Subject: Robot that takes parcels up the stairs

Hello,

We deliver groceries and small parcels from neighbourhood shops. Many customers live in flats without a lift, and the last stairs cost us a person's time. We need a stair-climbing delivery robot that finds its own way from the shop to the flat's door. We would take about 50 a year. Price matters, but this is a daily working vehicle: aim for the middle of the market.

One delivery weighs up to 15 kg and measures up to 350 x 300 x 250 mm. It is often soup or hot drinks, so it must stay level on the stairs, and it must be locked up on the way. At the door the robot brings it out by itself, at least 400 mm above the ground.

Our stairs have risers up to 180 mm and treads from 260 mm, and it must go up and down them. On the pavement it should do 5 km/h. It must be no wider than 650 mm, turn round on a landing 1.1 m deep, and fit our small lifts at no more than 850 mm long. Overall height is 1.35 m at most, with a light at least 1 m up so that drivers see it behind parked cars. We want 70 kg without the parcel.

It works outdoors in rain, six hours on one charge. The rest of our fleet is 48 V, so please stay with that.

A passer-by must be able to stop every movement with one button. If power fails on the stairs, it must stay where it is, and one person must then be able to free it and push it away on the flat.

Our repair shop has hand tools and a stand. It should be able to change the battery, and whatever wears on the ground, without taking the drives apart.

Kind regards,
Fleet manager

## Design

**What the stairs ask**

The steepest stair is 180 on 260 mm: 34.7°, with nosings 316 mm apart. My mass estimate is 78 kg: wheels 10, wheel drives 15, frames and slide 17, battery 6, tilt strut 5, box 25. With the parcel that is 93 kg, or 912 N. The pull along the stair is 912 x sin 34.7° = 519 N, which is 75 N m at wheels of 145 mm radius.

**Decisions**

1. **Four soft wheels.** Three-wheel clusters need a pitch radius of 316/√3 = 183 mm. With 120 mm wheels each cluster measures 486 mm, and two in line take 972 mm, over the 850 limit. Tracks would fit, but they scrub their whole length in every turn indoors. I take 290 mm rubber wheels with 18 swept spokes. The rim can yield 61 mm, less what the folded spokes fill, so it can fold round a nosing. This is the main thing to test, because the riser is higher than the axle.

2. **A wheelbase that changes, 470 to 650 mm.** On the stair, a parcel in the middle of the box hangs about 309 mm downhill of the upper axle. A lower wheel that bears on a nosing at axle height touches 145 mm uphill of its own axle. A fixed 560 mm wheelbase, the most that 850 allows, puts that contact at 560 x cos 34.7° - 145 = 315 mm, only 6 mm beyond the parcel. At 650 it lies at 389 mm, 80 beyond it. At 470 the robot is 760 mm long for the lift.

3. **Turning by speed difference.** Steered wheels need swing room and more joints. At the short wheelbase, turning against friction of 0.7 takes 0.7 x 912 x 0.47/2 = 150 N m. Over the 516 mm track that is 21 N m a wheel.

4. **A box that pivots above the uphill axle.** The pivot-end wheels lead up and follow down. The box tilts -5 to 40° against the chassis. The parcel (147 N at 235 mm) and the box (245 N at about 200 mm) load the pivot with 84 N m. A gear motor on the pivot would need nearly three times the wheel gearbox's 30 N m rating, so a ball-screw strut does it on a lever of 65 to 106 mm.

5. **The door becomes a tray with a belt.** Tipping the box to slide the parcel out would spill soup. Instead the door folds down 90°, and belts in the floor and door carry the parcel out. The open door rests on two stay blocks. A parcel at its edge makes 150 N x 0.3 m = 45 N m, or 45/(2 x 0.059) = 380 N a link, and the motor carries hardly any of it.

6. **Drives in line with the axles.** Each reaches 156 mm inward from the side plate, which leaves 68 mm between left and right. The strut's 56 mm case stands there.

**What each axis needs and has**

- **Wheels:** 75 N m in all, against 4 x 30 rated. The worst moment is when all four hang on nosings level with their axles. With the mass centre an estimated 280 mm downhill of the upper axle, each lower wheel then carries 912 x 425/534/2 = 363 N and needs 53 N m; the peak is 60. Two keys take 60 N m at 3 kN each, up to 100 MPa on a steel core in the aluminium hub. At the gearbox one key takes 6 kN, so the shaft there is a hardened one. Two 6204 bearings carry each axle.
- **Slide:** two wheels at peak push 2 x 60/0.145 = 828 N through it. The Tr16x4 screw holds 1 kN under power and moves 600 N at 30 mm/s. Without power it locks only while its friction stays above 0.09, and greased bronze has about 0.1: if it creeps in a test, its motor needs a brake. At 650 mm the chassis bends with at most 912 x 0.65/4 = 148 N m. Half of that in each 10 x 40 aluminium arm gives 38 MPa at the spacer holes.
- **Tilt:** 84/0.065 = 1.3 kN at the steepest angle. On the flat, with the parcel at the tray's edge, it is more: (147 x 0.77 + 49)/0.103 = 1.6 kN. The motor gives 0.48 N m x 3 x 2π/4 mm, about 1.9 kN after losses. A 2 N m brake on the screw holds 3.1 kN, even without the toothed belt.
- **Door:** 12 N m through a self-locking worm. The current limit of 17 N m leaves 57 N at the door's edge. Two sprung 6 mm bolts lock it.
- **Belts:** 2 N m on a 15.5 mm radius gives 129 N, against some 45 N of parcel friction.

**Making fifty sets a year**

- **Frames:** 6 mm side plates and 10 mm cross plates of 6061, laser cut, drilled and tapped. Dowels square them; the second of each pair sits in a slot, so hole spacing need not be exact.
- **Box walls and trays:** 5052 sheet, 2 and 3 mm, cut and bent, most with clinch nuts.
- **Skin:** 3 mm ASA. Only the double-curved pieces are vacuum formed, with draft; the rest is flat sheet, bent hot where needed.
- **Skirts, board box, sensor holders:** PA12 printed from powder, which needs no tools.
- **Axles and hub cores:** 42CrMo4. **Strut rod and pins:** stainless 303. **Door cheeks, cranks and links:** stainless 304.
- **Tyres:** the rubber needs a mould; 200 a year justify it.

**Bought**

Geared wheel motors with brakes and encoders, three sealed two-channel drivers, rails, both screws, motor rollers, door motor, bolts, lidar, two depth cameras, near-field sensors, computer, and a 46.8 V, 25 Ah battery.

**Cables across three moving joints**

An energy chain of 42 mm radius crosses the slide. The box's cables pass about 13 mm from the pivot axis, so they bend and hardly stretch. Short loops at the hinge feed the door's roller and camera. The power and motion boards sit in a gasketed box with a tight bore for each wire and two drain valves.

**Order of assembly**

1. Join the pivot half on its dowels; fit boards, carriages, drives and drivers.
2. Build the door half with lead screw, arms and rails; slide the halves together.
3. Bolt the strut to its beam by its foot lugs and close the board box.
4. Lower the box base in with its pivot blocks, bolt these to the side plates and pin the strut's head.
5. Add door drive, computer and door, then walls, floor belt and liner.
6. Fit the box skin, lidar and mast.
7. Fit battery, chassis covers and wheels.

For service, six M5 screws free a tyre. Four screws from below free the battery, which unplugs as it is lowered.

**Check against the brief**

- Finds its own way: not shown. Lidar, cameras and computer are drawn; the navigation software has to be chosen and tried on your routes.
- Parcel size, 350 x 300 x 250 mm: met; the room is 378 x 420 x 280 mm at its narrowest, with a 320 mm belt.
- 15 kg: met in the drives as worked above, and in the stays: 380 N at 36 mm bends a 4 x 20 mm link with 51 MPa, against a yield strength of 205.
- Level on stairs: to be tested. The 40° range leaves 5° over the steepest stair for the chassis's rocking as the wheels pass nosings, and the control must keep up with it.
- Locked on the way: met, two bolts that take 500 N each.
- Brought out at 400 mm or more: met; 441 mm at the tray's tip on loaded tyres.
- Stairs up and down: torque is there; grip and tyre life to be tested. With all four wheels on nosings level with their axles, friction alone can't hold it: the rims must hook over the edges, or the tread needs lugs. With the wheels sunk between nosings, the battery tray clears them by about 45 mm on the steepest stair.
- 5 km/h: met at 48 V; 110 rpm on a 134 mm loaded radius is 5.6 km/h. At the battery's lowest 39 V it could fall to 4.5, so the maker must confirm the motor's speed there.
- Width: met, 562 of 650 mm. Length in the lift: met, 760 of 850 mm.
- Landing of 1.1 m: met; the corners sweep 945 mm at the short wheelbase.
- Height: met, 1,213 of 1,350 mm with the mast. Light: met, above 1.13 m.
- 70 kg: **missed**, 78 kg estimated. Slide, strut and belts cost it. Would you accept that, and what the changes below add?
- Six hours: to be tested. An estimated mean of 169 W takes 1,014 Wh. In it are five lifted brakes at 4 W: a brake's pull grows with its coil's power, so 2 N m takes 2.4 x 2/1.2 = 4 W where 1.2 N m would take 2.4. Cells of 4.6 Ah would give about 970 Wh usable and the battery's bay is full, so the same case takes 5 Ah cells: 970 x 5/4.6 = 1,054 Wh. The reserve is only 40 Wh, and ageing cells soon lose that 4%: the mean must fall, or the bay must grow for more cells.
- 48 V: met; 13 cells in series give 46.8 V nominal and 53.3 V when charged.
- Rain: sealed units, seals and drains; to be tested.
- One stop button: met by circuit for all nine motor drives, and the brakes close. The door's two 4 N bolts would stay live on the computer's supply, so they hang on the one that the stop cuts. **Missed** for the button's place: it sits low, 235 mm above the ground, and must move up onto the box. Its four wires then have to cross the pivot, and their path and their seal in the board box have to be worked out.
- Holding without power: to be tested. The brakes give 4 x 2 x 30 = 240 N m against 75. A lower wheel that hangs on a nosing can need 53 from its own brake. One of 1.2 N m would hold 36 and might let the wheel settle onto the tread below; one of 2 N m holds 2 x 30 = 60. That is only 7 N m to spare, so the hold on a nosing must be tested. The maker must also confirm the brake's length of 24 mm, with (68 - 56)/2 = 6 mm free on each side of the strut.
- Pushing a dead robot away: not shown on the flat; each wheel brake has a latching hand lever, but the push against four 30:1 gearboxes has to be measured. **Missed** on the stairs, where it pulls downhill with 519 N and one person cannot let it down safely. One spring-back handle at the uphill end must replace the levers, and motor windings that short themselves when power fails must slow the descent, until a switch opens them on the flat. The speed, and the handle's pull across the slide, have to be worked out and tested.
- Battery and tyre change: met, with the stand.
- Fifty a year: met by the processes chosen. Price: not costed; that must be done before release.

One weak spot remains: the gap between box and deck, ahead of the pivot, closes from 45 to about 6 mm as the box comes down. Fingers must stay out of it. A folding gaiter from box to deck must cover it at every tilt; how it packs into 6 mm has to be tried.

The model that follows doesn't have the handle and the self-shorting windings, the stop button on the box or the gaiter yet. I can't release it until they are in.

design.py (build123d, millimetres) builds the pieces and their assembly, and ends with product, the parts list, where each made piece names the folder of its shop programs. Part 1 of 5:

FILE: design.py
import math
from contextlib import contextmanager

from build123d import *

# x runs across and y toward the pivot end; the origin is on the floor under the pivot-end axle.

# ---- Axes
WHEEL_R = 145
WHEELBASE = 520
WHEELBASE_RANGE = (470, 650)
PIVOT_Z = 275
PITCH = 27  # of the box against the chassis
PITCH_RANGE = (-5, 40)
HINGE = (-472, 167)  # the door's axis, from the pivot
DOOR_LEAN = 3.5
DOOR_SWING = 90  # it lies on its stays as a tray

# ---- Stock
SKIN = 3
SHEET = 3
THIN = 2
PLATE = 6
THICK = 10
DRAFT, TAIL_DRAFT = 1, 3  # on formed covers
COARSE = {3: 0.5, 4: 0.7, 5: 0.8, 6: 1, 8: 1.25, 12: 1.75}
CLEAR = {3: 3.4, 4: 4.5, 5: 5.5, 6: 6.6, 8: 9}
CLINCH = {3: (4.2, 6.3, 1.5), 4: (5.4, 7.9, 2)}  # nuts in sheet: hole, across and height
BOND_LINE = 0.1
FORMED_OVER = 0.15  # a formed wall may come this much thicker under a head
LEAD_IN = 0.5  # chamfer at the mouth of a seat
EDGE_BREAK = 0.3
K6, H6, F7 = 0.01, -0.02, -0.03  # on a shaft: bearing seat, hub seat, running pin
N7 = -0.02  # in aluminium: the seat of a bearing or a dowel

# ---- Wheel; heights run outward from the side plate's inner face
TYRE_Z, TYRE_W, TREAD = 51, 34, 8
SPOKES, SPOKE_W = 18, 11
SPOKE_ARC = ((72, -18), (108, -7), (140, 12))  # radius and angle of root, middle and tip
STUD_R, STUD_ANGLE = 136, 9
DISC_R, DISC_T, CAP_R, CLAMP_R = 75, 3, 40, 59
DRUM_R, HUB_FLANGE, HUB_SEAT, HUB_WINDOW = 50, 8, (53, 78), 16
HUB_CORE, CORE_FIT, CORE_WASHER = 32, 0.04, 40  # the steel hexagon that takes the keys, its interference, and the rings that trap it
STRETCH_FIT = 0.975  # of the tyre's bores, on drum and sleeves
BEAD, CLAMP_SLEEVE = 0.75, (8, 1)  # the disc squeezes the tyre's beads and lands on six sleeves
AXLE_R, KEY, KEY_L, KEYS = 10, 6, 22, ((1, -10), (1, 65), (-1, 65))  # side and height; DIN 6885, 100 MPa on the hub core at 60 N m
P9 = -0.03  # a keyway that grips its key
KEY_DEPTH, KEYWAY_TO, END_THREAD = 3.5, 12.8, 16
AXLE_BEARING_Z, SEAL_Z = (3, 28), 44  # two 6204 and a 25 x 42 x 7 seal
SPIGOT_D, HOUSING_FLANGE = 56, 11
GEARBOX_BOLTS = 64  # square pattern of the 80 flange
GEARBOX_Z, MOTOR_Z, BRAKE_Z, ENCODER_Z = -62, -120, -144, -156  # inner ends
WHEEL_RATIO = 30
RELEASE_R, RELEASE_ANGLE, RELEASE_KNOB, RELEASE_SLOT = 76, 37, 9, (26, 12)  # each brake's hand lever points down and toward the tail

# ---- Pivot-end half of the chassis
FRAME_X, BELLY_Z, FRAME_TOP = 190, 168, 296
BULKHEAD_Y, TAIL_Y = -268, 92  # faces toward the door end
BULKHEAD_BOLTS, TAIL_BOLTS = (181, 254, 284), (185, 235, 284)  # heights
DOWEL, BULKHEAD_DOWELS, BLOCK_DOWELS = (5, 14), (189, 269), [(y, -7.5) for y in (-35, 35)]  # they square the frames and line up the pivots
DOWEL_SLOT = (7, 5.02)  # in the side plates, for the second ISO 2338 dowel of each pair
BEAM_W, BEAM_H, BEAM_BOLTS = 20, 30, (-8, 8)
ANCHOR = (-66, 135)  # where the strut's lugs sit on their beam
ANCHOR_H, ANCHOR_DROP, ANCHOR_BOLTS = 40, 5, (-12, 12)  # two M8 at each end take the strut's twist of 64 N m
BELLY_END, BELLY_SCREWS, BELLY_FRONT_SCREWS = -54, [(y, 185) for y in (-240, -177, -90)], (-45, 45)
RAIL_Z, RAIL_H, RAIL_HOLES = 216, 28, [60 * k - 150 for k in range(6)]  # size 15 profile rail
CARRIAGE_Y, CARRIAGE_L, CARRIAGE_BOLTS, CARRIAGE_THREAD = (-219, -135), 68, 26, 5  # HGH15CA, over its double wipers
BLOCK_T, BLOCK_BOLTS = 15, [(y, z) for y in (-35, 35) for z in (-19, 4)]
ENCODER_EARS, MAGNET_POCKET = 17, (6.1, 3)
BATTERY, BATTERY_AT, BATTERY_Z = (112, 179, 150), (92, -167), 150  # 65 upright 21700 cells at 22 pitch, in layers of 35 and 30, beside a 10 thick BMS
DOCK, DOCK_AT, DOCK_NOSE, DOCK_BOLTS, DOCK_SCREW_Z = (36, 20, 30), (60, 227), (28, 12, 12), (-10, 10), 22  # the pack plugs into it as it is lifted home
DOCK_POLES, DOCK_PIN, DOCK_PIN_Z = (-7, 7), (6, 15), 2
BATTERY_BOLTS, TRAY_BOLTS, TRAY = [(y, 9) for y in (-55, 55)], [(x, y) for x in (-66, 66) for y in (-69, 35)], (148, 166)
RESISTOR, RESISTOR_AT, RESISTOR_BOLTS = (49, 28, 15), (-72, 270), (39.7, 21.4)  # the brake resistor, size HS50
DRAINS, DRAIN_HOLE = [(-92, -248), (-92, -65)], 6  # at both ends of the boards' box
DRIVER, DRIVER_BOLTS, DRIVER_X, DRIVER_Z = (130, 76, 24), (120, 60), 80, 251
POWER_BOARD, POWER_AT = (108, 120), (-92, -194)
MOTION_BOARD, MOTION_AT = (108, 66), (-92, -95)
INLET_AT, INLET_PITCH, INLET_HOLE, OUTLET_X, OUTLET_Y, FUSE_Y = (20, -37), 14, 6.5, (-34, -19, -4), -49, -28  # on the power board
BOARD_T, BOARD_LIFT, BOARD_MARGIN = 1.6, 10, 5
BAY_X, BAY_Y, BAY_TOP, LID_SLOPE, LID_GASKET = (-148.5, -33.5), (-257.5, -53), 288, 5, 0.8  # the boards' box; its lid sheds into the deck's slot
LID_SCREWS = [(-151, -250), (-151, -160), (-151, -72), (-31, -252), (-39, -57.5), (-94, -57.5)]
SEALS = {"2x7.6": (20, 4.2), "4x4.6": (16, 3.7), "3x2.9": (12, 2), "4x2.3": (12, 2), "2x2.3": (10, 1.5), "9x1": (10, 2), "4x1": (10, 1), "1x4": (10, 0), "1x3": (10, 0)}  # by their wires: hole, and radius of the bores' circle
SEAL_GRIP, PORCH_L, CHAIN_SEAL_HOLE = 0.95, 17.5, 14  # each wire has its own tight bore; the chain ends in a porch, outside the sealed room

# ---- Door-end half; y runs from its own axle
NOSE_PLATE_Y, CROSS_Y, NOSE_BOLTS = -56.5, 150, (200, 268)
TRAY_Z, TRAY_SCREWS = 186, [(-25, 204), (45, 204)]
ARM_H, SPACER_L, SPACER_BOLTS = 40, 80, (56, 22)
STOP_L, STOP_W, STOP_H = 10, 30, 17  # it passes the end switches at 1, the rail at 3
DECK_X, DECK_SCREWS, DECK_RAIL_SCREWS = 152, (-26, 22, 130), [(-10, 280), (114, 280)]
SCREW_Z, SCREW_LEAD, SCREW_L, JOURNAL_D = 199, 4, 264, 10  # Tr16x4; its end is turned from the 11.5 root
NUT_BOLTS, THRUST_BOLTS, RETAINER_BOLTS, SLIDE_MOTOR_BOLTS = 19, 30, 21.5, 17.5  # radii
THRUST_L, THRUST_D, THRUST_FLANGE, THRUST_SEAT, SLIDE_PILOT = 32, 52, 8, 21, 25
COUPLING_D, COUPLING_HUB, COUPLING_Z, TONGUE = 19, 7, (0, 8), (4, 3)  # Oldham coupling; it takes up 1 of offset between motor and screw
BELLOWS_D, BELLOWS_FOLDS, GUARD_Y = (55, 70), 16, (-45, 118)
CHAIN_X, CHAIN_Y, CHAIN_R, CHAIN_W, CHAIN_H, CHAIN_EARS = -128, 110, 42, 26, 20, (-17, 17)
POST_Z, POST_L = 274, 45
STEP_AT, STEP_TILT, STEP_SCREWS = (-30, 168), 15, [(x, -35) for x in (-30, 30)]  # it looks through the nose's notch at the ground 0.5 m beyond the tyres

# ---- Chassis covers
COVER_X, DECK_Z, COVER_R, SLOT_X = 209, 312, 14, 31
SEAM_Y, DECK_END, TAIL_SEAM = -270, -62, 27
SLEEVE_GAP, NOSE_END, STRAP_T = 1, 395, 1.5  # the nose's two sleeves, bent from flat sheet, slide in under the side covers
NOSE_SEAM, SEAM_W, COLLAR_H, NOSE_SCREWS = 112, 1, 24, [(x, 268) for x in (-108, 108)]
NOSE_Y, NOSE_LOW, NOSE_HEM, NOSE_R, NOSE_EDGE_R, NOSE_SLOT_X, SLOT_END = -66, 139, 174, 26, 18, 35, 38
NOSE_ARCH = [(-38, 120), (-38, 266), (-18, 286), (60, 286), (92, 254), (92, NOSE_HEM), (NOSE_SEAM + 18, NOSE_HEM), (NOSE_SEAM + 18, 120)]
PIVOT_ARCH = [(-106, 150), (-92, 204), (-54, 236), (54, 236), (84, 206), (84, 150)]
NOTCH = [(-76, 130), (-56, 182), (56, 182), (76, 130)]
BAR, BAR_Z = (210, 12), 231
STOP_AT, PANEL_HOLE = (-163, 235), 22.3  # 22 mm control unit to IEC 60947-5-1
COVER_SCREW = (-22, 272)
UNDER_SCREWS = [(177, -245), (177, -125)]
TAIL_SCREWS = [(x, z) for x in (-160, 160) for z in (210, 262)]
SWITCH_AT, CHARGE_AT, SWITCH_WELL, SWITCH_SCREWS = (-70, 189), (-118, 189), (84, 34), [(-150, 189), (-38, 189)]  # sunk behind the tail plate
PAN, PAN_SCREW_X = [(-76, 109), (-52, 109), (-34, 101), (40, 101), (89, 167), (101, 167)], (-165, 0, 165)  # under the pivot-end drives

# ---- Strut; z runs along it from the foot pin, y toward its motor
FOOT_PIN, HEAD_PIN, PIN_D, PIN_GRIP = (-30, 170), (-379, 140), 12, 41  # on chassis and box
BARREL, BARREL_Z, HEAD_L, ROD_R = 48, (122, 318), 22, 10
BARREL_BORE, PORTS = 30, 36
CASE_W, CASE_Z, CASE_ROOF, CASE_TOP, FOOT_T, MOTOR_SEAT = 56, 26, 57, 76, 8, 63
BRAKE_TOP, BRAKE_BOLTS, BRAKE_HEX, BRAKE_DISC_Z = 110, 47.14, 14, (80, 88)  # the screw's brake has the NEMA 23 flange
PORT_SINK = (7.5, 4.4)  # for the heads of the barrel's screws
PITCH_RELEASE, PITCH_RELEASE_L = (-14, 84), 20  # the brake's hand lever, reached through the belly
MOTOR_OFFSET, MOTOR_SHIFT, PITCH_MOTOR_BOLTS, CASE_SCREWS = 58, 1, 19, [(-22, 80), (22, 80)]
CASE_STEP, CASE_THREAD, POCKET_R, MOTOR_PILOT, FOOT_EYE, FOOT_BUSH = 28, 10, 25.5, 25.1, 12, 14
HEAD_SEATS, PISTON_L = (23, 28, 5), 26  # guide bush, wiper and its depth
PULLEY_TEETH, PULLEY_Z, BALL_LEAD = (48, 16), 28, 4
TOOTH_PITCH, TOOTHED_W, SET_SCREW_Z, KEY_HOLE = 3, 15, 21.5, 6  # GT3, good for 300 N; the motor's peak pulls 105
NUT_Z, NUT_L, EYE_REACH = 190, 42, 30
PISTON_MAGNET, STROKE_ENDS = (20.2, 28, 4), (-53.5, 18)  # the switches lie between the ends of the rod's travel and its solid stops
STOP_SLEEVE = (25, 2, 35)  # diameter, wall and length; it keeps the nut on the screw

# ---- Box; from the pivot, with the box level
BOX_X, BOX_LOW, BOX_TOP, SHOULDER_R = 237, 122, 510, 32
BEZEL_Y, BOX_END, LIP_Y, LIP_LOW, LIP_R = -415, 90, 112, 452, 22
SEAL_LAP, SEAL_T = 4.5, 1.5  # of the T-section seals behind the seams
LINE, LINE_W, LINE_R = [(-341, 478), (-315, 319), (72, 319)], 12, 22
RIB_W, LINE_SOCKETS = 40, [(-335, 441), (40, 319)]
PANEL_SCREWS = [(-391, 467), (-163, 467), (52, 467), (-385, 144), (40, 144)]
CHIN_FOOT, CHIN_ANGLE, CHIN_SCREW_X = -451, 58, 115
SONAR_X, SONAR_PITCH, SONAR_D = 185.5, 33, 14
FLOOR_Z, WALL_X, WALL_TOP, ARM_X = 125, 201, 498, 160
BEAM_Y, BEAM_PORTS, FLOOR_SCREW_X = (-410, 62), ((135, 15), (70, 12)), (-100, -40, 40, 100)
BACK_Y, CARGO_TOP, BACK_SCREWS = -22, 476, [(-4, z) for z in (275, 355, 435)]
BACK_FOOT_SCREWS = [(x, -36) for x in (-130, 0, 130)]
LINER_Y, LINER_LOW, LINER_SCREWS = (-436, BACK_Y), 250, [(y, z) for y in (-420, -40) for z in (266, 440)]
LINER_X, GUARD_ENDS, GUARD_LOW = 190, (-400, -58), 193  # its sides come down to the bed and hide the links
ROOF_SCREWS = [(y, 468) for y in (-300, -210, -115, 5)]
END_SCREWS = [(x, z) for x in (-219, 219) for z in (150, 290, 430)]
END_CAMERA_Z, END_SONAR = 400, (126, 168)
GROMMET, BACK_PORTS, ROOF_PORTS, RED_PORT = (-80, -6), (-125, 55), (25, 10), 9
SKIRT_X, SKIRT_WALL = (40, 180), 2.5
SKIRT = [(-319, 123), (-52, 50), (-52, 29), (4, 29), (4, 68), (34, 123)]
SKIRT_SCREWS = [(60, -262), (145, -262), (52, 24), (145, 24)]
SKIRT_SIDE_SCREW = (6, 104)
APRON_R, APRON_ANGLE = 52.5, 30  # about the pivot, so that the gap to the tail cover stays at 2.5
POD, POD_AT = (34, 70, 26), (118, -358)
RANGER, DECK_SENSOR_AT, DECK_SENSOR_TILT = (27.4, 22, 12), (-19, -14), 20  # the pod's sensor watches the deck that the box comes down on
LIDAR_Y, PEDESTAL_R, PEDESTAL_H = -170, 70, 90
LIDAR_SUNK, LIDAR_BOLTS, PEDESTAL_BOLTS = 28, 30, 51
WELL_D, WELL_FLOOR, WELL_PORT, PEDESTAL_GASKET = 87, 5, 26, 1
POCKET_CIRCLE, POCKET_W, POCKET_SPAN, POCKET_ROOF = 56.5, 20, 56, 4  # four arcs lighten the pedestal
LIDAR_RING, MAST_RING, LIDAR_RING_Z, LIDAR_GROOVE = (84, 3), (40, 2), 22, (89.8, 4)  # O-rings, squeezed 20 to 25 %
MAST_AT, MAST_R, MAST_L, TIP_R, TIP_H = (-150, -42), 6, 320, 18, 64
MAST_FLANGE, MAST_BOLTS, MAST_WALL = 13, 15, 1
MAST_JOINT, MAST_GRIP = 65, 20  # a length of hose, on which the mast folds aside when it is struck
COMPUTER, COMPUTER_AT, COMPUTER_BOLTS = (150, 110, 52), (-35, 375), (120, 122)
BOX_BOARD, BOX_BOARD_AT = (150, 90), (-35, 243)

# ---- Door and belts; door sizes run from the hinge, y inward
DOOR_X, DOOR_FACE, DOOR_RIM, DOOR_Z, DOOR_GAP = 198, -11, 5, (-11, 306), 2
DOOR_SEAL = (3, 6)  # soft foam on the door's rim, squeezed by a third in the gap
DOOR_STOP, DOOR_STOP_Z, DOOR_PAD = (12, 30, 12), 272, 3  # the worm draws the cheeks into two rubber pads
LATCH_AT, LATCH_L, LATCH_EARS, BOLT_D, BOLT_HOLE, BOLT_STROKE = (30, 215), 26, (-16, 16), 6, 8, 6  # a sprung bolt then shoots into each cheek
STAY_AT, STAY_H, STAY_BLOCK = 274, 36, (16, 30, 8)
HINGE_PIN_D, HINGE_BUSH_D, HINGE_NOTCH = 8, 10, 13
BEZEL_FACE, RECESS_X, DOOR_LINES, DOOR_LINE_L = 2, 116, (70, 152, 227), 254
WINDOW, WINDOW_Z = (112, 26), 23
DIFFUSER_W, DIFFUSER_LOW, DIFFUSER_H, DIFFUSER_WALL = 32, -3, 13, 2
BEZEL_SCREWS = [(x, z) for x in (-221, 221) for z in (40, 155, 270)]  # driven from behind
ROLLER_R, ROLLER_X, TUBE_X, BELT_W, BELT_T = 15, 191, 170, 320, 1
GUIDE_X = 163  # two flanges on the motor roller keep the belt in its track
FLOOR_ROLLERS, FLOOR_ROLLER_Z, BED_SCREWS = (-42, -425), 178, (-90, -235, -380)  # motor roller first
DOOR_ROLLERS, DOOR_ROLLER_Y, DOOR_BED_SCREWS = (60, 282), 11, (105, 240)
TRANSFER_AT, TRANSFER_R, TRANSFER_X = (21, 0), 6, 174  # a driven roller between the belts, 47 from the floor's idler
CORD_D, CORD_X, CORD_ROOTS = 2, -167, (15, 4.7)  # its round belt runs in a groove on both rollers
BRIDGE_Y, BRIDGE_Z, BRIDGE_SCREWS = 25.5, (8, 42), [(12, 26), (12, 37)]  # the plate from there to the door's belt, over the camera
SHAFT_Y, HEX, CRANK_R, CRANK_ANGLE = 14, 12, 70, 32.5
LINK_T, LINK_W, LINK_PLAY = 4, 20, 0.25  # the pair buckles at 1.7 kN; the motor's clutch slips at 1.3 kN at the most
PINCH_AT, PINCH_LUG, PINCH_SLIT = -14, 10, 1.5  # the cranks and the worm wheel are clamped on the hexagon
BED_RAIL_H, BED_RAIL_SCREWS = 22, (-160, -310)
ROLLER_FLATS = 8
BRACKET_X, WORM_X, WORM_BOLTS = 180, 124, [(x, z) for x in (-18, 18) for z in (-22, 40)]

# ---- Worked out from the sizes above
X, Y, Z = Vector(1, 0, 0), Vector(0, 1, 0), Vector(0, 0, 1)
SIDES = (1, -1)
ON, UNDER = (Align.CENTER, Align.CENTER, Align.MIN), (Align.CENTER, Align.CENTER, Align.MAX)
CUT = Mode.SUBTRACT
NUT_HOLE = CLINCH[4][0]
TYRE_TOP = TYRE_Z + TYRE_W
OUTER_X = FRAME_X + PLATE
RAIL_X = FRAME_X - RAIL_H
RAIL_L = CARRIAGE_Y[1] - CARRIAGE_Y[0] + CARRIAGE_L + WHEELBASE_RANGE[1] - WHEELBASE_RANGE[0]
RAIL_Y = WHEELBASE_RANGE[0] + CARRIAGE_Y[0] - CARRIAGE_L / 2 + RAIL_L / 2
STOP_Y = [RAIL_Y + s * (RAIL_L + STOP_L) / 2 for s in (-1, 1)]
SPACER_Y = CROSS_Y - SPACER_L / 2
SLEEVE_X, SLEEVE_Z = COVER_X - SKIN - SLEEVE_GAP, DECK_Z - SKIN - SLEEVE_GAP
TAIL_FACE = TAIL_Y + THICK + SKIN
SHOULDER_Z = BOX_TOP - SHOULDER_R
BEAM_Z = FLOOR_Z + BEAM_H / 2
LUG_X = PIN_GRIP / 2 - THICK
CHAIN_SEATS = (TRAY_Z + SHEET, TRAY_Z + SHEET + 2 * CHAIN_R)
LINK_L = SHAFT_Y - HINGE[0]
CRANK = (CRANK_R * math.cos(math.radians(CRANK_ANGLE)), CRANK_R * math.sin(math.radians(CRANK_ANGLE)))
FRONT = Pos(0, -WHEELBASE, 0)
NOSE_FACE = Pos(0, NOSE_Y, SLEEVE_Z) * Rot(-DRAFT, 0, 0) * Pos(0, 0, -SLEEVE_Z)
BOX = Pos(0, 0, PIVOT_Z) * Rot(-PITCH, 0, 0)
LEAN = Pos(0, *HINGE) * Rot(DOOR_LEAN, 0, 0)
DOOR = BOX * LEAN
CHIN = Pos(0, CHIN_FOOT, BOX_LOW) * Rot(90 - CHIN_ANGLE, 0, 0)  # y inward, z up the chin
STRUT_SPAN = (BOX * Pos(0, *HEAD_PIN)).position - Vector(0, *FOOT_PIN)
STRUT = Pos(0, *FOOT_PIN) * Rot(math.degrees(math.atan2(-STRUT_SPAN.Y, STRUT_SPAN.Z)), 0, 0)
PISTON_TOP = NUT_Z + NUT_L + PISTON_L
ROD_L = round(STRUT_SPAN.length) - EYE_REACH - NUT_Z - NUT_L


# ---- Features that many pieces share
def at(point, way, across=None):
    """A place whose z points along way."""
    return Plane(origin=point, x_dir=across or (Y if abs(way.X) > 0.9 else X), z_dir=way).location


def square(a, b=None, centre=(0, 0)):
    return [(centre[0] + i * a / 2, centre[1] + j * (b or a) / 2) for i in (-1, 1) for j in (-1, 1)]


def circle(radius, count=4, start=45):
    turns = [math.radians(start + 360 * k / count) for k in range(count)]
    return [(radius * math.cos(t), radius * math.sin(t)) for t in turns]


def board_holes(size, centre=(0, 0)):
    return square(size[0] - 2 * BOARD_MARGIN, size[1] - 2 * BOARD_MARGIN, centre)


def holes(mouths, out, d, depth):
    """Holes into a face that looks along out."""
    with Locations(*(at(mouth, out) for mouth in mouths)):
        Cylinder(d / 2, depth, align=UNDER, mode=CUT)


def tapped(mouths, out, d, depth):
    """Blind threads, drilled three pitches deeper."""
    holes(mouths, out, d, depth)
    holes(mouths, out, d - COARSE[d], depth + 3 * COARSE[d])


def block(x, y, z, mode=Mode.ADD):
    """A box between two values on each axis."""
    with Locations((sum(x) / 2, sum(y) / 2, sum(z) / 2)):
        Box(abs(x[1] - x[0]), abs(y[1] - y[0]), abs(z[1] - z[0]), mode=mode)


def boss(d, low, high, centre=(0, 0), mode=Mode.ADD):
    with Locations((*centre, low)):
        Cylinder(d / 2, high - low, align=ON, mode=mode)


def bored(d, mouth, depth, out):
    """A bore along z with a lead-in at its mouth."""
    holes([(0, 0, mouth)], out, d, depth)
    with Locations(at((0, 0, mouth), out)):
        Cone(d / 2, d / 2 + LEAD_IN, LEAD_IN, align=UNDER, mode=CUT)


def outline(points, radius=0):
    area = sum(a[0] * b[1] - a[1] * b[0] for a, b in zip(points, [*points[1:], points[0]]))
    with BuildSketch() as sketch:
        Polygon(*(points if area > 0 else points[::-1]), align=None)
        if radius:
            fillet(sketch.vertices(), radius)
    return sketch.sketch


def panel(u, v, radius=0):
    return outline([(u[0], v[0]), (u[1], v[0]), (u[1], v[1]), (u[0], v[1])], radius)


def both_sides(points):
    """An outline from its right half."""
    return [*points, *((-u, v) for u, v in reversed(points))]


def bent(points, thickness, radius=None):
    """The section of a bent sheet along its middle line; the inside radius is one thickness unless given."""
    with BuildSketch() as sketch:
        with BuildLine():
            FilletPolyline(*points, radius=(radius or thickness) + thickness / 2)
        trace(line_width=thickness)
    return sketch.sketch


def pad(sketch, axis, low, high, mode=Mode.ADD):
    """Extrudes a sketch between two values along X, Y or Z."""
    plane = Plane.YZ.offset(low) if axis is X else Plane.XZ.offset(-low) if axis is Y else Plane.XY.offset(low)
    extrude(plane * sketch, high - low, dir=axis, mode=mode)


def turned(points, edge=0.4):
    """Revolves (radius, height) points about z; outside corners get a lead-in."""
    turn = lambda a, b, c: (b[0] - a[0]) * (c[1] - b[1]) - (b[1] - a[1]) * (c[0] - b[0])
    corners = [b for a, b, c in zip([points[-1], *points], points, [*points[1:], points[0]]) if b[0] and turn(a, b, c) > 0 and min(math.dist(a, b), math.dist(b, c)) > 2 * edge]
    with BuildSketch() as section:
        Polygon(*points, align=None)
        if edge:
            chamfer([v for v in section.vertices() if any(math.dist((v.X, v.Y), c) < 1e-4 for c in corners)], edge)
    revolve(Plane.XZ * section.sketch, Axis.Z)


def wrap(r0, r1, span):
    """The outline round two circles, the second at span along y."""
    s = (r0 - r1) / span
    c = math.sqrt(1 - s * s)
    with BuildSketch() as sketch:
        with BuildLine():
            ThreePointArc((-r0 * c, r0 * s), (0, -r0), (r0 * c, r0 * s))
            Line((r0 * c, r0 * s), (r1 * c, span + r1 * s))
            ThreePointArc((r1 * c, span + r1 * s), (0, span + r1), (-r1 * c, span + r1 * s))
            Line((-r1 * c, span + r1 * s), (-r0 * c, r0 * s))
        make_face()
    return sketch.sketch


def slot(size, centre):
    with BuildSketch() as sketch:
        with Locations(centre):
            SlotOverall(*size)
    return sketch.sketch


def other_hand(part):
    with BuildPart() as twin:
        add(mirror(part, Plane.YZ, mode=Mode.PRIVATE))
    return twin.part


# ---- Wheels
def make_flexible_wheel():
    with BuildSketch() as gaps:
        Circle(WHEEL_R - TREAD)
        Circle(DISC_R + 1, mode=CUT)
        with BuildLine(mode=Mode.PRIVATE) as spoke:
            ThreePointArc(*(circle(r, 1, angle)[0] for r, angle in SPOKE_ARC))
        with PolarLocations(0, SPOKES):
            SlotArc(spoke.edges()[0], SPOKE_W, mode=CUT)
    gap = gaps.faces()[0]
    with BuildPart() as wheel:  # 85 Shore A; drawn unloaded, it sinks 11 under a quarter of the laden robot
        with BuildSketch():
            Circle(WHEEL_R)
            with PolarLocations(0, SPOKES):
                add(gap.fillet_2d(2.5, gap.vertices()), mode=CUT)
            with PolarLocations(STUD_R, 6, STUD_ANGLE):
                Circle(CLEAR[4] / 2, mode=CUT)
        extrude(amount=TYRE_W / 2, both=True)
        fillet([e for e in wheel.edges().filter_by(GeomType.CIRCLE) if abs(e.radius - WHEEL_R) < 1e-3], 2.5)
        bead = TYRE_W / 2 + BEAD
        boss(2 * DISC_R - 10, -bead, bead)
        boss(2 * DRUM_R * STRETCH_FIT, -bead, bead, mode=CUT)
        holes([(*p, bead) for p in circle(CLAMP_R, 6, 0)], Z, CLAMP_SLEEVE[0] * STRETCH_FIT, 2 * bead)
        for s in SIDES:  # under the disc, an arrow shows the way it turns to climb
            pad(Pos(0, CLAMP_R) * Rot(0, 0, -90) * outline([(0, 12), *both_sides([(4.5, 3), (1.5, 3), (1.5, -12)])]), Z, *sorted((s * (bead - 0.5), s * bead)), CUT)
    return wheel.part


def hub_blank():
    back, recess, bore = TYRE_Z - HUB_FLANGE, 44, HUB_CORE / 2
    with BuildPart() as blank:
        turned([(bore, HUB_SEAT[0]), (recess, HUB_SEAT[0]), (recess, back), (DISC_R, back), (DISC_R, TYRE_Z), (DRUM_R, TYRE_Z),
                (DRUM_R, TYRE_TOP), (CAP_R, TYRE_TOP), (CAP_R, HUB_SEAT[1]), (bore, HUB_SEAT[1])], 0.6)
    return blank.part


def make_wheel_hub():
    with BuildPart() as hub:
        add(hub_blank())
        hexagon(HUB_CORE, *HUB_SEAT, CUT)
        holes([(*p, TYRE_Z) for p in circle(CLAMP_R, 6, 0)], Z, 5, HUB_FLANGE)
        holes([(*p, HUB_SEAT[1]) for p in circle(30, 6, 30)], Z, HUB_WINDOW, HUB_SEAT[1] - HUB_SEAT[0])
    return hub.part


def core_outline():
    with BuildSketch() as sketch:
        RegularPolygon((HUB_CORE + CORE_FIT) / 2, 6, major_radius=False)
        fillet(sketch.vertices(), 2)
    return sketch.sketch


def make_hub_core():
    with BuildPart() as core:
        pad(core_outline(), Z, *HUB_SEAT)
        bored(2 * AXLE_R, HUB_SEAT[0], HUB_SEAT[1] - HUB_SEAT[0], -Z)
        block((-KEYWAY_TO, KEYWAY_TO), (-KEY / 2, KEY / 2), HUB_SEAT, CUT)
    return core.part


def make_clamp_sleeve():
    d, wall = CLAMP_SLEEVE
    return make_ring(d - 2 * wall, d, TYRE_W)


def make_hub_disc():
    with BuildPart() as disc:
        turned([(0, 0), (DISC_R, 0), (DISC_R, DISC_T), (CAP_R, DISC_T), (CAP_R, 2 * DISC_T), (0, 2 * DISC_T)], 0.6)
        holes([(*p, DISC_T) for p in circle(CLAMP_R, 6, 0)], Z, CLEAR[5], DISC_T)
    return disc.part


def make_axle():
    seat, journal, end, (inner, outer) = AXLE_R + H6 / 2, AXLE_R + K6 / 2, HUB_SEAT[1] - 0.5, AXLE_BEARING_Z
    with BuildPart() as axle:
        turned([(0, -23), (seat, -23), (seat, inner - 1), (journal, inner - 0.5), (journal, inner + 14), (13, inner + 14), (13, outer), (journal, outer),
                (journal, outer + 14), (seat, outer + 14.5), (seat, end), (0, end)], 0.6)
        for s, z in KEYS:
            with BuildSketch(Plane.YZ.offset(s * (AXLE_R - KEY_DEPTH))):
                with Locations((0, z)):
                    SlotOverall(KEY_L, KEY + P9, rotation=90)
            extrude(amount=s * KEY, mode=CUT)
        tapped([(0, 0, end)], Z, 8, END_THREAD)
    return axle.part


def make_seal_sleeve():
    length, flange = HUB_SEAT[0] - AXLE_BEARING_Z[1] - 14, CORE_WASHER / 2
    with BuildPart() as sleeve:  # its flange backs the hub and keeps grit from the seal
        turned([(AXLE_R + 0.02, 0), (12.5, 0), (12.5, length - 1.5), (flange, length - 1.5), (flange, length), (AXLE_R + 0.02, length)])
    return sleeve.part


def make_bearing_spacer():
    _, _, outside, width = BEARINGS["6204"]
    length, r = AXLE_BEARING_Z[1] - AXLE_BEARING_Z[0] - width, outside / 2 - 0.1
    with BuildPart() as spacer:  # passes the press's force from outer ring to outer ring
        turned([(20.5, 0), (r, 0), (r, length), (20.5, length)])
    return spacer.part


def make_axle_housing():
    back, spigot, shoulder = AXLE_BEARING_Z[0], (SPIGOT_D + 2 * F7) / 2, AXLE_BEARING_Z[1] + 14
    with BuildPart() as housing:
        turned([(23.5 + N7 / 2, back), (spigot, back), (spigot, PLATE), (52, PLATE), (52, HOUSING_FLANGE), (30, HOUSING_FLANGE), (30, TYRE_Z),
                (21, TYRE_Z), (21, SEAL_Z), (19, SEAL_Z), (19, shoulder), (23.5 + N7 / 2, shoulder)], 0.6)
        holes([(*p, HOUSING_FLANGE) for p in square(GEARBOX_BOLTS)], Z, CLEAR[6], PLATE)
    return housing.part


# ---- Chassis frames
def drive_seat():
    holes([(PLATE, 0, WHEEL_R)], X, SPIGOT_D, PLATE)
    holes([(PLATE, *p) for p in square(GEARBOX_BOLTS, centre=(0, WHEEL_R))], X, CLEAR[6], PLATE)


def edge_threads(heights):
    for s in SIDES:
        tapped([(s * FRAME_X, THICK / 2, z) for z in heights], X * s, 5, 13)


def bulkhead_dowels(face):
    return [(face + THICK / 2, z) for z in BULKHEAD_DOWELS]


def dowel_slot(first, second):
    """It points at the first dowel, so it holds the angle and leaves their distance free."""
    return Plane((PLATE, *second), Vector(0, *second) - Vector(0, *first), X) * slot(DOWEL_SLOT, (0, 0))


def dowel_seats(pairs):
    for first, second in pairs:
        holes([(PLATE, *first)], X, DOWEL[0], PLATE)
        extrude(dowel_slot(first, second), PLATE, dir=-X, mode=CUT)


PIVOT_FRAME_DOWELS = [bulkhead_dowels(BULKHEAD_Y), [(y, PIVOT_Z + z) for y, z in BLOCK_DOWELS]]
DOOR_FRAME_DOWELS = [bulkhead_dowels(CROSS_Y)]
PIVOT_FRAME_BOLTS = [[(BULKHEAD_Y + THICK / 2, z) for z in BULKHEAD_BOLTS], [(TAIL_Y + THICK / 2, z) for z in TAIL_BOLTS]]
ANCHOR_SCREWS = [(ANCHOR[0], ANCHOR[1] - ANCHOR_DROP + z) for z in ANCHOR_BOLTS]
DOOR_FRAME_BOLTS = [[(CROSS_Y + THICK / 2, z) for z in BULKHEAD_BOLTS], [(NOSE_PLATE_Y + THICK / 2, z) for z in NOSE_BOLTS]]
CARRIAGE_SCREWS = [p for y in CARRIAGE_Y for p in square(CARRIAGE_BOLTS, centre=(y, RAIL_Z))]
SPACER_SCREWS = square(*SPACER_BOLTS, (SPACER_Y, RAIL_Z))
END_SWITCH_Y = (CARRIAGE_Y[1] + CARRIAGE_L / 2 + 7, STOP_Y[1] - WHEELBASE_RANGE[0] - 2)  # they sense the steel stop over the last 7 of travel


def pivot_side_blank():
    with BuildPart() as plate:
        pad(outline([(BULKHEAD_Y, BELLY_Z), (-100, BELLY_Z), (-82, 108), (-36, 94), (36, 94), (TAIL_Y + THICK, BELLY_Z), (TAIL_Y + THICK, FRAME_TOP + 4),
                     (-60, FRAME_TOP + 4), (-70, FRAME_TOP), (BULKHEAD_Y, FRAME_TOP)], 4), X, 0, PLATE)
        pad(panel((-240, -80), (246, 282), 8), X, 0, PLATE, CUT)
        pad(slot((30, 16), (62, 268)), X, 0, PLATE, CUT)  # way for the encoder's lead
        drive_seat()
        holes([(PLATE, *p) for row in PIVOT_FRAME_BOLTS for p in row], X, CLEAR[5], PLATE)
        holes([(PLATE, *p) for p in ANCHOR_SCREWS], X, CLEAR[8], PLATE)
        holes([(PLATE, *p) for p in BELLY_SCREWS + CARRIAGE_SCREWS], X, CLEAR[4], PLATE)
        holes([(PLATE, y, PIVOT_Z + z) for y, z in BLOCK_BOLTS], X, CLEAR[6], PLATE)
        holes([(PLATE, 0, PIVOT_Z)], X, 16.4, PLATE)
        holes([(PLATE, 0, PIVOT_Z + s * ENCODER_EARS) for s in SIDES], X, 3, PLATE)
        holes([(PLATE, y, RAIL_Z + z) for y in END_SWITCH_Y for z in (4, 14)], X, CLEAR[3], PLATE)
        holes([(PLATE, *COVER_SCREW)], X, 4, PLATE)
    return plate.part


def make_pivot_side_plate():
    with BuildPart() as plate:
        add(pivot_side_blank())
        dowel_seats(PIVOT_FRAME_DOWELS)
    return plate.part


def door_side_blank():
    with BuildPart() as plate:
        pad(outline([(NOSE_PLATE_Y, 115), (-36, 94), (36, 94), (96, BELLY_Z + 4), (CROSS_Y + THICK, BELLY_Z + 4), (CROSS_Y + THICK, FRAME_TOP),
                     (NOSE_PLATE_Y + 11, FRAME_TOP), (NOSE_PLATE_Y, FRAME_TOP - 11)], 4), X, 0, PLATE)
        drive_seat()
        holes([(PLATE, *p) for row in DOOR_FRAME_BOLTS for p in row], X, CLEAR[5], PLATE)
        holes([(PLATE, *p) for p in TRAY_SCREWS + DECK_RAIL_SCREWS], X, CLEAR[4], PLATE)
        holes([(PLATE, *p) for p in SPACER_SCREWS], X, CLEAR[6], PLATE)
    return plate.part


def make_door_side_plate():
    with BuildPart() as plate:
        add(door_side_blank())
        dowel_seats(DOOR_FRAME_DOWELS)
    return plate.part


def bulkhead_blank(window_x, light_x):
    """A cross plate with a notch under the deck's slot and a window for each slide arm."""
    pad(outline(both_sides([(FRAME_X, BELLY_Z + SHEET), (FRAME_X, FRAME_TOP), (44, FRAME_TOP), (34, 240)]), 2), Y, 0, THICK)
    for s in SIDES:
        pad(panel((s * (RAIL_X - THICK - 4), s * window_x), (RAIL_Z - ARM_H / 2 - 2, RAIL_Z + ARM_H / 2 + 2), 2), Y, 0, THICK, CUT)
        holes(on_side(s, FRAME_X, bulkhead_dowels(0)), X * s, DOWEL[0] + N7, THICK)
    pad(panel((light_x, 132), (192, 276), 10), Y, 0, THICK, CUT)
    edge_threads(BULKHEAD_BOLTS)


RESISTOR_SCREWS = [(s * RESISTOR_BOLTS[0] / 2, s * RESISTOR_BOLTS[1] / 2) for s in SIDES]


def make_pivot_bulkhead():
    with BuildPart() as plate:
        bulkhead_blank(RAIL_X + STOP_H + 2, 84)
        holes([(DOCK_AT[0] + x, 0, DOCK_AT[1] + DOCK_SCREW_Z) for x in DOCK_BOLTS], -Y, CLEAR[4], THICK)
        holes([(RESISTOR_AT[0] + x, 0, RESISTOR_AT[1] + z) for x, z in RESISTOR_SCREWS], -Y, 3, THICK)
        tapped([(x, THICK / 2, BELLY_Z + SHEET) for x in BELLY_FRONT_SCREWS], -Z, 4, 9)
        pad(panel((-132, -62), (192, 250), 10), Y, 0, THICK, CUT)
        pad(panel((CHAIN_X - 24, CHAIN_X + 24), (CHAIN_SEATS[1], FRAME_TOP + 10), 2), Y, 0, THICK, CUT)
        tapped([(CHAIN_X + x, THICK / 2, CHAIN_SEATS[1]) for x in CHAIN_EARS], Z, 3, 7)
        holes([(0, 0, SCREW_Z)], -Y, SLIDE_PILOT, THICK)
        holes([(x, 0, SCREW_Z + z) for x, z in circle(THRUST_BOLTS) + circle(SLIDE_MOTOR_BOLTS, 4, 0)], -Y, CLEAR[4], THICK)
    return plate.part


def make_door_bulkhead():
    with BuildPart() as plate:
        bulkhead_blank(RAIL_X + 2, 62)
        pad(panel((CHAIN_X - 18, CHAIN_X + 18), (CHAIN_SEATS[1] - 3, FRAME_TOP + 10), 2), Y, 0, THICK, CUT)
        holes([(0, 0, SCREW_Z)], -Y, 24, THICK)
        holes([(x, 0, SCREW_Z + z) for x, z in circle(NUT_BOLTS)], -Y, 5, THICK)
    return plate.part


def make_tail_plate():
    with BuildPart() as plate:
        pad(panel((-FRAME_X, FRAME_X), (BELLY_Z, FRAME_TOP), 2), Y, 0, THICK)
        for s in SIDES:
            pad(panel((s * 45, s * 142), (BELLY_Z - 10, 208), 6), Y, 0, THICK, CUT)
            pad(panel((s * 40, s * 120), (232, 272), 10), Y, 0, THICK, CUT)
            holes([(x, 0, z) for x, z in square(*DRIVER_BOLTS, (s * DRIVER_X, DRIVER_Z))], -Y, 4, THICK)
        holes([(x, 0, z) for x, z in [*TAIL_SCREWS, *SWITCH_SCREWS, (0, POST_Z)]], -Y, 4, THICK)
        tapped([(x, THICK / 2, BELLY_Z) for x in PAN_SCREW_X], -Z, 4, 8)
        edge_threads(TAIL_BOLTS)
    return plate.part


def make_nose_plate():
    with BuildPart() as plate:
        pad(outline(both_sides([(12, SCREW_Z + 12), (12, TRAY_Z + 4), (FRAME_X, TRAY_Z + 4), (FRAME_X, FRAME_TOP - 7)]), 2), Y, 0, THICK)
        pad(panel((STOP_AT[0] - 19, STOP_AT[0] + 78), (STOP_AT[1] - 24, STOP_AT[1] + 24), 4), Y, 0, THICK, CUT)
        pad(panel((85, 165), (210, 259), 10), Y, 0, THICK, CUT)
        holes([(x, 0, z) for x, z in square(*DRIVER_BOLTS, (0, DRIVER_Z)) + NOSE_SCREWS], -Y, 4, THICK)
        edge_threads(NOSE_BOLTS)
    return plate.part


def lug_holes():
    holes([(s * (LUG_X + THICK / 2), -BEAM_W / 2, z) for s in SIDES for z in BEAM_BOLTS], -Y, CLEAR[5], BEAM_W)


def make_anchor_beam():
    with BuildPart() as beam:
        with Locations((0, 0, -ANCHOR_DROP)):
            Box(2 * FRAME_X, BEAM_W, ANCHOR_H)
        for s in SIDES:
            tapped([(s * FRAME_X, 0, z - ANCHOR_DROP) for z in ANCHOR_BOLTS], X * s, 8, END_THREAD)
        lug_holes()
        tapped([(x, 0, -ANCHOR_DROP - ANCHOR_H / 2) for x in PAN_SCREW_X], -Z, 4, 8)
    return beam.part


ARM_ROOM = 1.5  # round the end of the slide arm, at the shortest wheelbase


def make_switch_panel():
    (left, z), (right, _) = SWITCH_SCREWS
    with BuildPart() as plate:
        pad(panel((left - 7, right + 7), (z - 19, z + 22), 3), Y, -SHEET, 0)
        pad(panel((-RAIL_X, THICK - RAIL_X + ARM_ROOM), (RAIL_Z - ARM_H / 2 - ARM_ROOM, RAIL_Z), ARM_ROOM), Y, -SHEET, 0, CUT)
        holes([(x, 0, z) for x, z in (SWITCH_AT, CHARGE_AT)], Y, PANEL_HOLE, SHEET)
        holes([(x, 0, z) for x, z in SWITCH_SCREWS], Y, CLEAR[4], SHEET)
    return plate.part


PAN_SCREWS = [(x, y, z - THIN / 2) for x in PAN_SCREW_X for y, z in ((ANCHOR[0], PAN[0][1]), (TAIL_Y + THICK / 2, PAN[-1][1]))]


def make_splash_pan():
    with BuildPart() as pan:
        pad(bent(PAN, THIN), X, 0.5 - FRAME_X, FRAME_X - 0.5)
        holes(PAN_SCREWS, -Z, CLEAR[4], THIN)
        holes([(s * 25, PAN[2][0] + 9, PAN[2][1] - THIN / 2) for s in SIDES], -Z, 8, THIN)  # drains
        foot, slope = Vector(0, *PAN[3]), (Vector(0, *PAN[4]) - Vector(0, *PAN[3])).normalized()
        with BuildSketch(Plane(foot + slope * (Z * WHEEL_R - foot).dot(slope), X, X.cross(slope))):  # for the brakes' levers
            with Locations(*((s * (FRAME_X + (MOTOR_Z + BRAKE_Z) / 2), 0) for s in SIDES)):
                SlotOverall(*RELEASE_SLOT)
        extrude(amount=THIN, both=True, mode=CUT)
    return pan.part


BELLY_NUTS = [(BATTERY_AT[0] + x, BATTERY_AT[1] + y) for x, y in TRAY_BOLTS] + [(s * x, y) for s in SIDES for x, y in UNDER_SCREWS]


def make_belly_plate():
    top, mid = BELLY_Z + SHEET, SHEET / 2
    with BuildPart() as plate:
        pad(bent([(mid - FRAME_X, 194), (mid - FRAME_X, top - mid), (FRAME_X - mid, top - mid), (FRAME_X - mid, 194)], SHEET), Y, BULKHEAD_Y + THICK + 1, BELLY_END)
        block((-FRAME_X + 9, FRAME_X - 9), (BULKHEAD_Y, BULKHEAD_Y + THICK + 1), (BELLY_Z, top))
        pad(panel((BATTERY_AT[0] - BATTERY[0] / 2 - 1.5, BATTERY_AT[0] + BATTERY[0] / 2 + 1.5), (BULKHEAD_Y + THICK, 0), 3), Z, BELLY_Z, top, CUT)
        pad(outline([(-32, 0), (-32, -150), (10, -150), (10, -120), (45, -120), (45, 0)], 6), Z, BELLY_Z, top, CUT)  # room for the strut and its brake's lever
        holes([(*p, top) for p in DRAINS], Z, 2 * DRAIN_HOLE, SHEET)
        holes([(FRAME_X, *p) for p in BELLY_SCREWS], X, NUT_HOLE, 2 * FRAME_X)
        holes([(*p, top) for p in BELLY_NUTS], Z, NUT_HOLE, SHEET)
        holes([(x, BULKHEAD_Y + THICK / 2, top) for x in BELLY_FRONT_SCREWS], Z, CLEAR[4], SHEET)
        holes([(*p, top) for p in board_holes(POWER_BOARD, POWER_AT) + board_holes(MOTION_BOARD, MOTION_AT)], Z, CLEAR[3], SHEET)
    return plate.part


def make_nose_belly_plate():
    top, mid = TRAY_Z + SHEET, SHEET / 2
    with BuildPart() as plate:
        pad(bent([(mid - FRAME_X, 213), (mid - FRAME_X, top - mid), (FRAME_X - mid, top - mid), (FRAME_X - mid, 213)], SHEET), Y, NOSE_PLATE_Y + THICK + 1, 62)
        block((-FRAME_X + 9, FRAME_X - 9), (62, CROSS_Y - 1), (TRAY_Z, top))
        pad(panel((-28, 28), (112, 170), 4), Z, TRAY_Z, top, CUT)
        for s in SIDES:
            pad(panel((s * 34, s * 104), (44, 100), 10), Z, TRAY_Z, top, CUT)  # ways for the motors' leads
        holes([(FRAME_X, *p) for p in TRAY_SCREWS], X, NUT_HOLE, 2 * FRAME_X)
        holes([(CHAIN_X + x, CHAIN_Y, top) for x in CHAIN_EARS], Z, 3, SHEET)
        holes([(*p, top) for p in STEP_SCREWS], Z, NUT_HOLE, SHEET)
    return plate.part


STEP_SEAT = Pos(0, *STEP_AT) * Rot(STEP_TILT, 0, 0)


def make_step_bracket():
    (w, l, h), (x, y) = RANGER, STEP_SCREWS[1]
    toe, heel = (tuple((STEP_SEAT * Pos(0, s * l / 2, h / 2)).position)[1:] for s in (-1, 1))
    with BuildPart() as bracket:
        pad(slot((2 * x + 12, 12), (0, y)), Z, TRAY_Z - SHEET, TRAY_Z)
        pad(outline([toe, heel, (heel[0], TRAY_Z), (toe[0], TRAY_Z)]), X, -w / 2, w / 2)
        holes([(*p, TRAY_Z) for p in STEP_SCREWS], Z, CLEAR[4], SHEET)
    return bracket.part


def make_battery_tray():
    side, top, low = (BATTERY[0] + THIN) / 2, BELLY_Z - BATTERY_Z - THIN / 2, -THIN / 2
    with BuildPart() as tray:  # turned the wrong way round, it misses its nuts
        pad(bent(both_sides([(TRAY[0] / 2, top), (side, top), (side, low)]), THIN), Y, -TRAY[1] / 2, TRAY[1] / 2)
        holes([(*p, top + THIN / 2) for p in TRAY_BOLTS], Z, CLEAR[4], THIN)
        holes([(side + THIN / 2, *p) for p in BATTERY_BOLTS], X, CLEAR[4], 2 * side + THIN)
    return tray.part


LID = Pos(sum(BAY_X) / 2, 0, BAY_TOP) * Rot(0, LID_SLOPE, 0) * Pos(-sum(BAY_X) / 2, 0, 0)
BAY_PORTS = {  # place on the box's outside, the way that it faces, its seal
    "drives": ((-133, BAY_Y[1], 264), Y, "4x4.6"),
    "bus": ((-108, BAY_Y[1], 264), Y, "1x4"),
    "pivot": ((GROMMET[0], BAY_Y[1], 264), Y, "4x2.3"),
    "tail": ((-84, BAY_Y[1], 242), Y, "4x2.3"),
    "motor out": ((-54, BAY_Y[1], 240), Y, "3x2.9"),
    "encoder out": ((-56, BAY_Y[1], 260), Y, "1x3"),
    "frame": ((BAY_X[0], -176, 254), -X, "9x1"),
    "strut": ((BAY_X[1], -150, 194), X, "4x1"),
    "motor in": ((BAY_X[1], -190, SCREW_Z), X, "3x2.9"),
    "encoder in": ((BAY_X[1], -172, SCREW_Z), X, "1x3"),
    "battery": ((BAY_X[1], -240, 248), X, "2x7.6"),
    "resistor": ((-80, BAY_Y[0], 226), -Y, "2x2.3"),
}
CHAIN_PORT = (CHAIN_X, BAY_Y[0] + PORCH_L, CHAIN_SEATS[1] + CHAIN_H / 2 - 1.5)

def bay_outline(grow=0):
    return panel((BAY_X[0] - grow, BAY_X[1] + grow), (BAY_Y[0] - grow, BAY_Y[1] + grow), 3 + grow)


def make_board_box():
    floor, top = BELLY_Z + SHEET, Plane(LID)
    porch = lambda grow: panel((CHAIN_X - CHAIN_W / 2 - grow, CHAIN_X + CHAIN_W / 2 + grow), (CHAIN_SEATS[1] - grow, DECK_Z))
    with BuildPart() as box:
        pad(bay_outline(), Z, floor, FRAME_TOP)
        pad(bay_outline(-THIN), Z, floor + THIN, FRAME_TOP, CUT)
        pad(porch(0.5 + THIN), Y, BAY_Y[0], CHAIN_PORT[1] + THIN)
        pad(porch(0.5), Y, BAY_Y[0], CHAIN_PORT[1], CUT)
        split(bisect_by=top, keep=Keep.BOTTOM)
        with Locations(*(LID * Pos(*p) for p in LID_SCREWS)):
            Cylinder(4, 14, align=UNDER)
            Cylinder(1.15, 10, align=UNDER, mode=CUT)
        for spot, out, wires in BAY_PORTS.values():
            holes([spot], out, SEALS[wires][0], THIN)
        holes([CHAIN_PORT], -Y, CHAIN_SEAL_HOLE, THIN)
        holes([(*p, floor) for p in DRAINS], -Z, DRAIN_HOLE, THIN)
        holes([(*p, floor) for p in board_holes(POWER_BOARD, POWER_AT) + board_holes(MOTION_BOARD, MOTION_AT)], -Z, CLEAR[3], THIN)
    return box.part


def lid_layer(thickness):
    with BuildPart() as layer:
        pad(panel((BAY_X[0] - 8, BAY_X[1] + 1), BAY_Y, 3), Z, 0, thickness)
        pad(panel((BAY_X[1] - 8, BAY_X[1] + 8), (BAY_Y[0], BAY_Y[0] + 12), 3), Z, 0, thickness)
        holes([(*p, thickness) for p in LID_SCREWS], Z, CLEAR[3], thickness)
    return layer.part


def make_board_lid():
    return lid_layer(THIN)


DECK_RAIL_Y = (DECK_SCREWS[0] + DECK_SCREWS[-1]) / 2
DECK_NUTS = sorted({s * (y - DECK_RAIL_Y) for s in SIDES for y in DECK_SCREWS})  # one rail serves both sides


def make_deck_rail():
    top, half = SLEEVE_Z - SKIN, DECK_RAIL_Y - DECK_SCREWS[0] + 10
    with BuildPart() as rail:
        pad(bent([(FRAME_X - SHEET / 2, 270), (FRAME_X - SHEET / 2, top - SHEET / 2), (DECK_X - 10, top - SHEET / 2)], SHEET), Y, -half, half)
        holes([(DECK_X, y, top) for y in DECK_NUTS], Z, NUT_HOLE, SHEET)
        holes([(FRAME_X, y - DECK_RAIL_Y, z) for y, z in DECK_RAIL_SCREWS], X, NUT_HOLE, SHEET)
    return rail.part


# ---- Wheelbase slide
def make_slide_arm():
    with BuildPart() as arm:
        block((0, THICK), (CROSS_Y - SPACER_L, STOP_Y[1] + STOP_L / 2), (-ARM_H / 2, ARM_H / 2))
        holes([(THICK, y, z - RAIL_Z) for y, z in SPACER_SCREWS], X, 6, THICK)
        holes([(THICK, RAIL_Y + y, 0) for y in RAIL_HOLES], X, 4, THICK)
        holes([(THICK, y, z) for y in STOP_Y for z in BEAM_BOLTS], X, CLEAR[4], THICK)
    return arm.part


def make_arm_spacer():
    with BuildPart() as spacer:
        Box(SPACER_L, ARM_H, RAIL_H, align=ON)
        holes([(*p, RAIL_H) for p in square(*SPACER_BOLTS)], Z, CLEAR[6], RAIL_H)
    return spacer.part


def make_rail_stop():
    with BuildPart() as stop:
        Box(STOP_L, STOP_W, STOP_H, align=ON)
        holes([(0, y, STOP_H) for y in BEAM_BOLTS], Z, 4, STOP_H)
    return stop.part


COUPLING_KEY_HOLE = (THRUST_D / 2, 0, COUPLING_Z[1] + COUPLING_HUB / 2)


def make_thrust_housing():
    r = THRUST_D / 2
    with BuildPart() as housing:  # seat for a 6300
        turned([(22, 0), (35, 0), (35, THRUST_FLANGE), (r, THRUST_FLANGE), (r, THRUST_L), (17.5, THRUST_L), (17.5, THRUST_SEAT), (15, THRUST_SEAT), (15, 18), (22, 18)])
        holes([(*p, THRUST_FLANGE) for p in circle(THRUST_BOLTS)], Z, 4, THRUST_FLANGE)
        tapped([(*p, THRUST_L) for p in circle(RETAINER_BOLTS)], Z, 3, 7)
        holes([COUPLING_KEY_HOLE], X, KEY_HOLE, r)
    return housing.part


def make_screw_guard():
    low, top = TRAY_Z + SHEET + THIN / 2, SCREW_Z + 11
    with BuildPart() as guard:  # a roof over the screw's free end
        pad(bent(both_sides([(25, low), (12, low), (12, top)]), THIN), Y, *GUARD_Y)
    return guard.part


def make_bearing_retainer():
    with BuildPart() as ring:
        boss(THRUST_D, 0, SHEET)
        boss(30, 0, SHEET, mode=CUT)
        holes([(*p, SHEET) for p in circle(RETAINER_BOLTS)], Z, CLEAR[3], SHEET)
    return ring.part


# ---- Chassis covers
def nose_form(wall=0, beyond=0):
    """The solid under the nose cover's outer face, or under its inner face with wall."""
    top, low, slope = SLEEVE_Z - wall, NOSE_LOW - beyond, math.tan(math.radians(DRAFT))
    grow, half = (SLEEVE_Z - low) * slope - wall, SLEEVE_X + (NOSE_HEM - low) * slope - wall
    with BuildPart() as form:
        block((-half, half), (NOSE_Y - grow, NOSE_SEAM + 30 + grow), (low, top))
        draft(form.faces().filter_by(Axis.Z, reverse=True), Plane.XY.offset(low), DRAFT)
        fillet(form.edges().group_by(Axis.Z)[-1].sort_by(Axis.Y)[0], NOSE_R - wall)
        fillet([e for e in form.edges() if abs(e.center().X) > FRAME_X and e.center().Z > low + 1 and e.center().Y < NOSE_SEAM], NOSE_EDGE_R - wall)
    return form.part


def nose_openings():
    """What is routed out of the nose cover from above, from the front and from the sides."""
    return [panel((-NOSE_SLOT_X, NOSE_SLOT_X), (SLOT_END, NOSE_SEAM + 15), 4)], [outline(NOTCH, 5), slot(BAR, (0, BAR_Z))], [outline(NOSE_ARCH, 6)]


def make_nose_cover():
    above, front, sides = nose_openings()
    with BuildPart() as cover:
        add(nose_form())
        add(nose_form(SKIN, 1), mode=CUT)
        split(bisect_by=Plane.XZ.offset(-NOSE_SEAM))
        pad(above[0], Z, FRAME_TOP, DECK_Z, CUT)
        for opening in front:
            pad(opening, Y, NOSE_Y - 10, NOSE_Y + 10, CUT)
        pad(sides[0], X, -BOX_X, BOX_X, CUT)
        holes([(STOP_AT[0], NOSE_Y - 5, STOP_AT[1])], -Y, PANEL_HOLE, 10)
        holes([(s * DECK_X, y, DECK_Z) for s in SIDES for y in DECK_SCREWS[:2]], Z, CLEAR[4], 10)
        holes([(x, NOSE_Y - 5, z) for x, z in NOSE_SCREWS], -Y, CLEAR[4], 10)
    return cover.part


def make_nose_sleeve_right():
    mid, top = SLEEVE_X - SKIN / 2, SLEEVE_Z - SKIN / 2
    with BuildPart() as sleeve:
        pad(bent([(SLOT_X, top), (mid - (top - NOSE_HEM) * math.tan(math.radians(DRAFT)), top), (mid, NOSE_HEM)], SKIN, NOSE_EDGE_R - SKIN), Y, NOSE_SEAM + SEAM_W, NOSE_END)
        holes([(DECK_X, DECK_SCREWS[2], DECK_Z)], Z, CLEAR[4], 10)
    return sleeve.part


def make_nose_sleeve_left():
    return other_hand(make_nose_sleeve_right())


def make_seam_strap():
    with BuildPart() as strap:  # bonded behind the seam of nose and sleeve
        pad(panel((-38, 38), (-18, 18), 3), Z, 0, STRAP_T)
    return strap.part


def make_slot_collar():
    opening = nose_openings()[0][0]
    with BuildPart() as collar:
        for width, depth in ((12, 2), (2.5, COLLAR_H)):
            with BuildSketch():
                offset(opening, width)
            extrude(amount=-depth)
        pad(opening, Z, -COLLAR_H, 0, CUT)
        split(bisect_by=Plane.XZ.offset(-NOSE_SEAM))
    return collar.part


def make_notch_liner():
    with BuildPart() as liner:
        for width, depth in ((7, 2), (2.5, 22)):
            with BuildSketch(Plane.XZ.offset(-SKIN)):
                offset(outline(NOTCH, 5), width)
            extrude(amount=-depth)
        pad(outline(NOTCH, 5), Y, 0, 30, CUT)
        split(bisect_by=Plane.XY.offset(NOSE_LOW))
    return liner.part


def make_slot_lip():
    mid, half = SKIN / 2, (NOSE_END - NOSE_SEAM - SEAM_W) / 2
    with BuildPart() as lip:  # bonded under each edge of the slot, which it stiffens
        pad(bent([(SLOT_X + mid, -14), (SLOT_X + mid, -mid), (SLOT_X + 22, -mid)], SKIN), Y, -half, half)
    return lip.part


def make_side_cover_right():
    mid = SKIN / 2
    with BuildPart() as cover:
        pad(bent([(SLOT_X, DECK_Z - mid), (COVER_X - mid, DECK_Z - mid), (COVER_X - mid, BELLY_Z + 9)], SKIN, COVER_R - SKIN), Y, SEAM_Y, TAIL_SEAM - 0.5)
        pad(bent([(COVER_X - mid, BELLY_Z + 20), (COVER_X - mid, BELLY_Z - mid), (170, BELLY_Z - mid)], SKIN, 4), Y, SEAM_Y, -108)  # return under the belly
        pad(panel((0, FRAME_X), (DECK_END, TAIL_FACE), 3), Z, FRAME_TOP, DECK_Z, CUT)
        pad(outline(PIVOT_ARCH, 6), X, FRAME_X, BOX_X, CUT)
        holes([(COVER_X, *COVER_SCREW)], X, CLEAR[4], SKIN)
        holes([(*p, BELLY_Z) for p in UNDER_SCREWS], Z, CLEAR[4], SKIN)
    return cover.part


def make_side_cover_left():
    return other_hand(make_side_cover_right())


def tail_form(wall=0, beyond=0):
    grow = beyond * math.tan(math.radians(TAIL_DRAFT)) - wall
    with BuildPart() as form:
        rim = panel((-COVER_X - grow, COVER_X + grow), (BELLY_Z - 40 - grow, DECK_Z + grow), COVER_R + grow)
        extrude(Plane.XZ.offset(beyond - TAIL_SEAM) * rim, TAIL_FACE - wall - TAIL_SEAM + beyond, dir=Y, taper=TAIL_DRAFT)
        fillet(form.edges().group_by(Axis.Y)[-1], 8 - wall)
    return form.part


def tail_openings():
    return [panel((-FRAME_X, FRAME_X), (TAIL_SEAM - 15, TAIL_SEAM + 17), 4)], [outline(PIVOT_ARCH, 6)], [slot(SWITCH_WELL, ((SWITCH_AT[0] + CHARGE_AT[0]) / 2, SWITCH_AT[1]))]
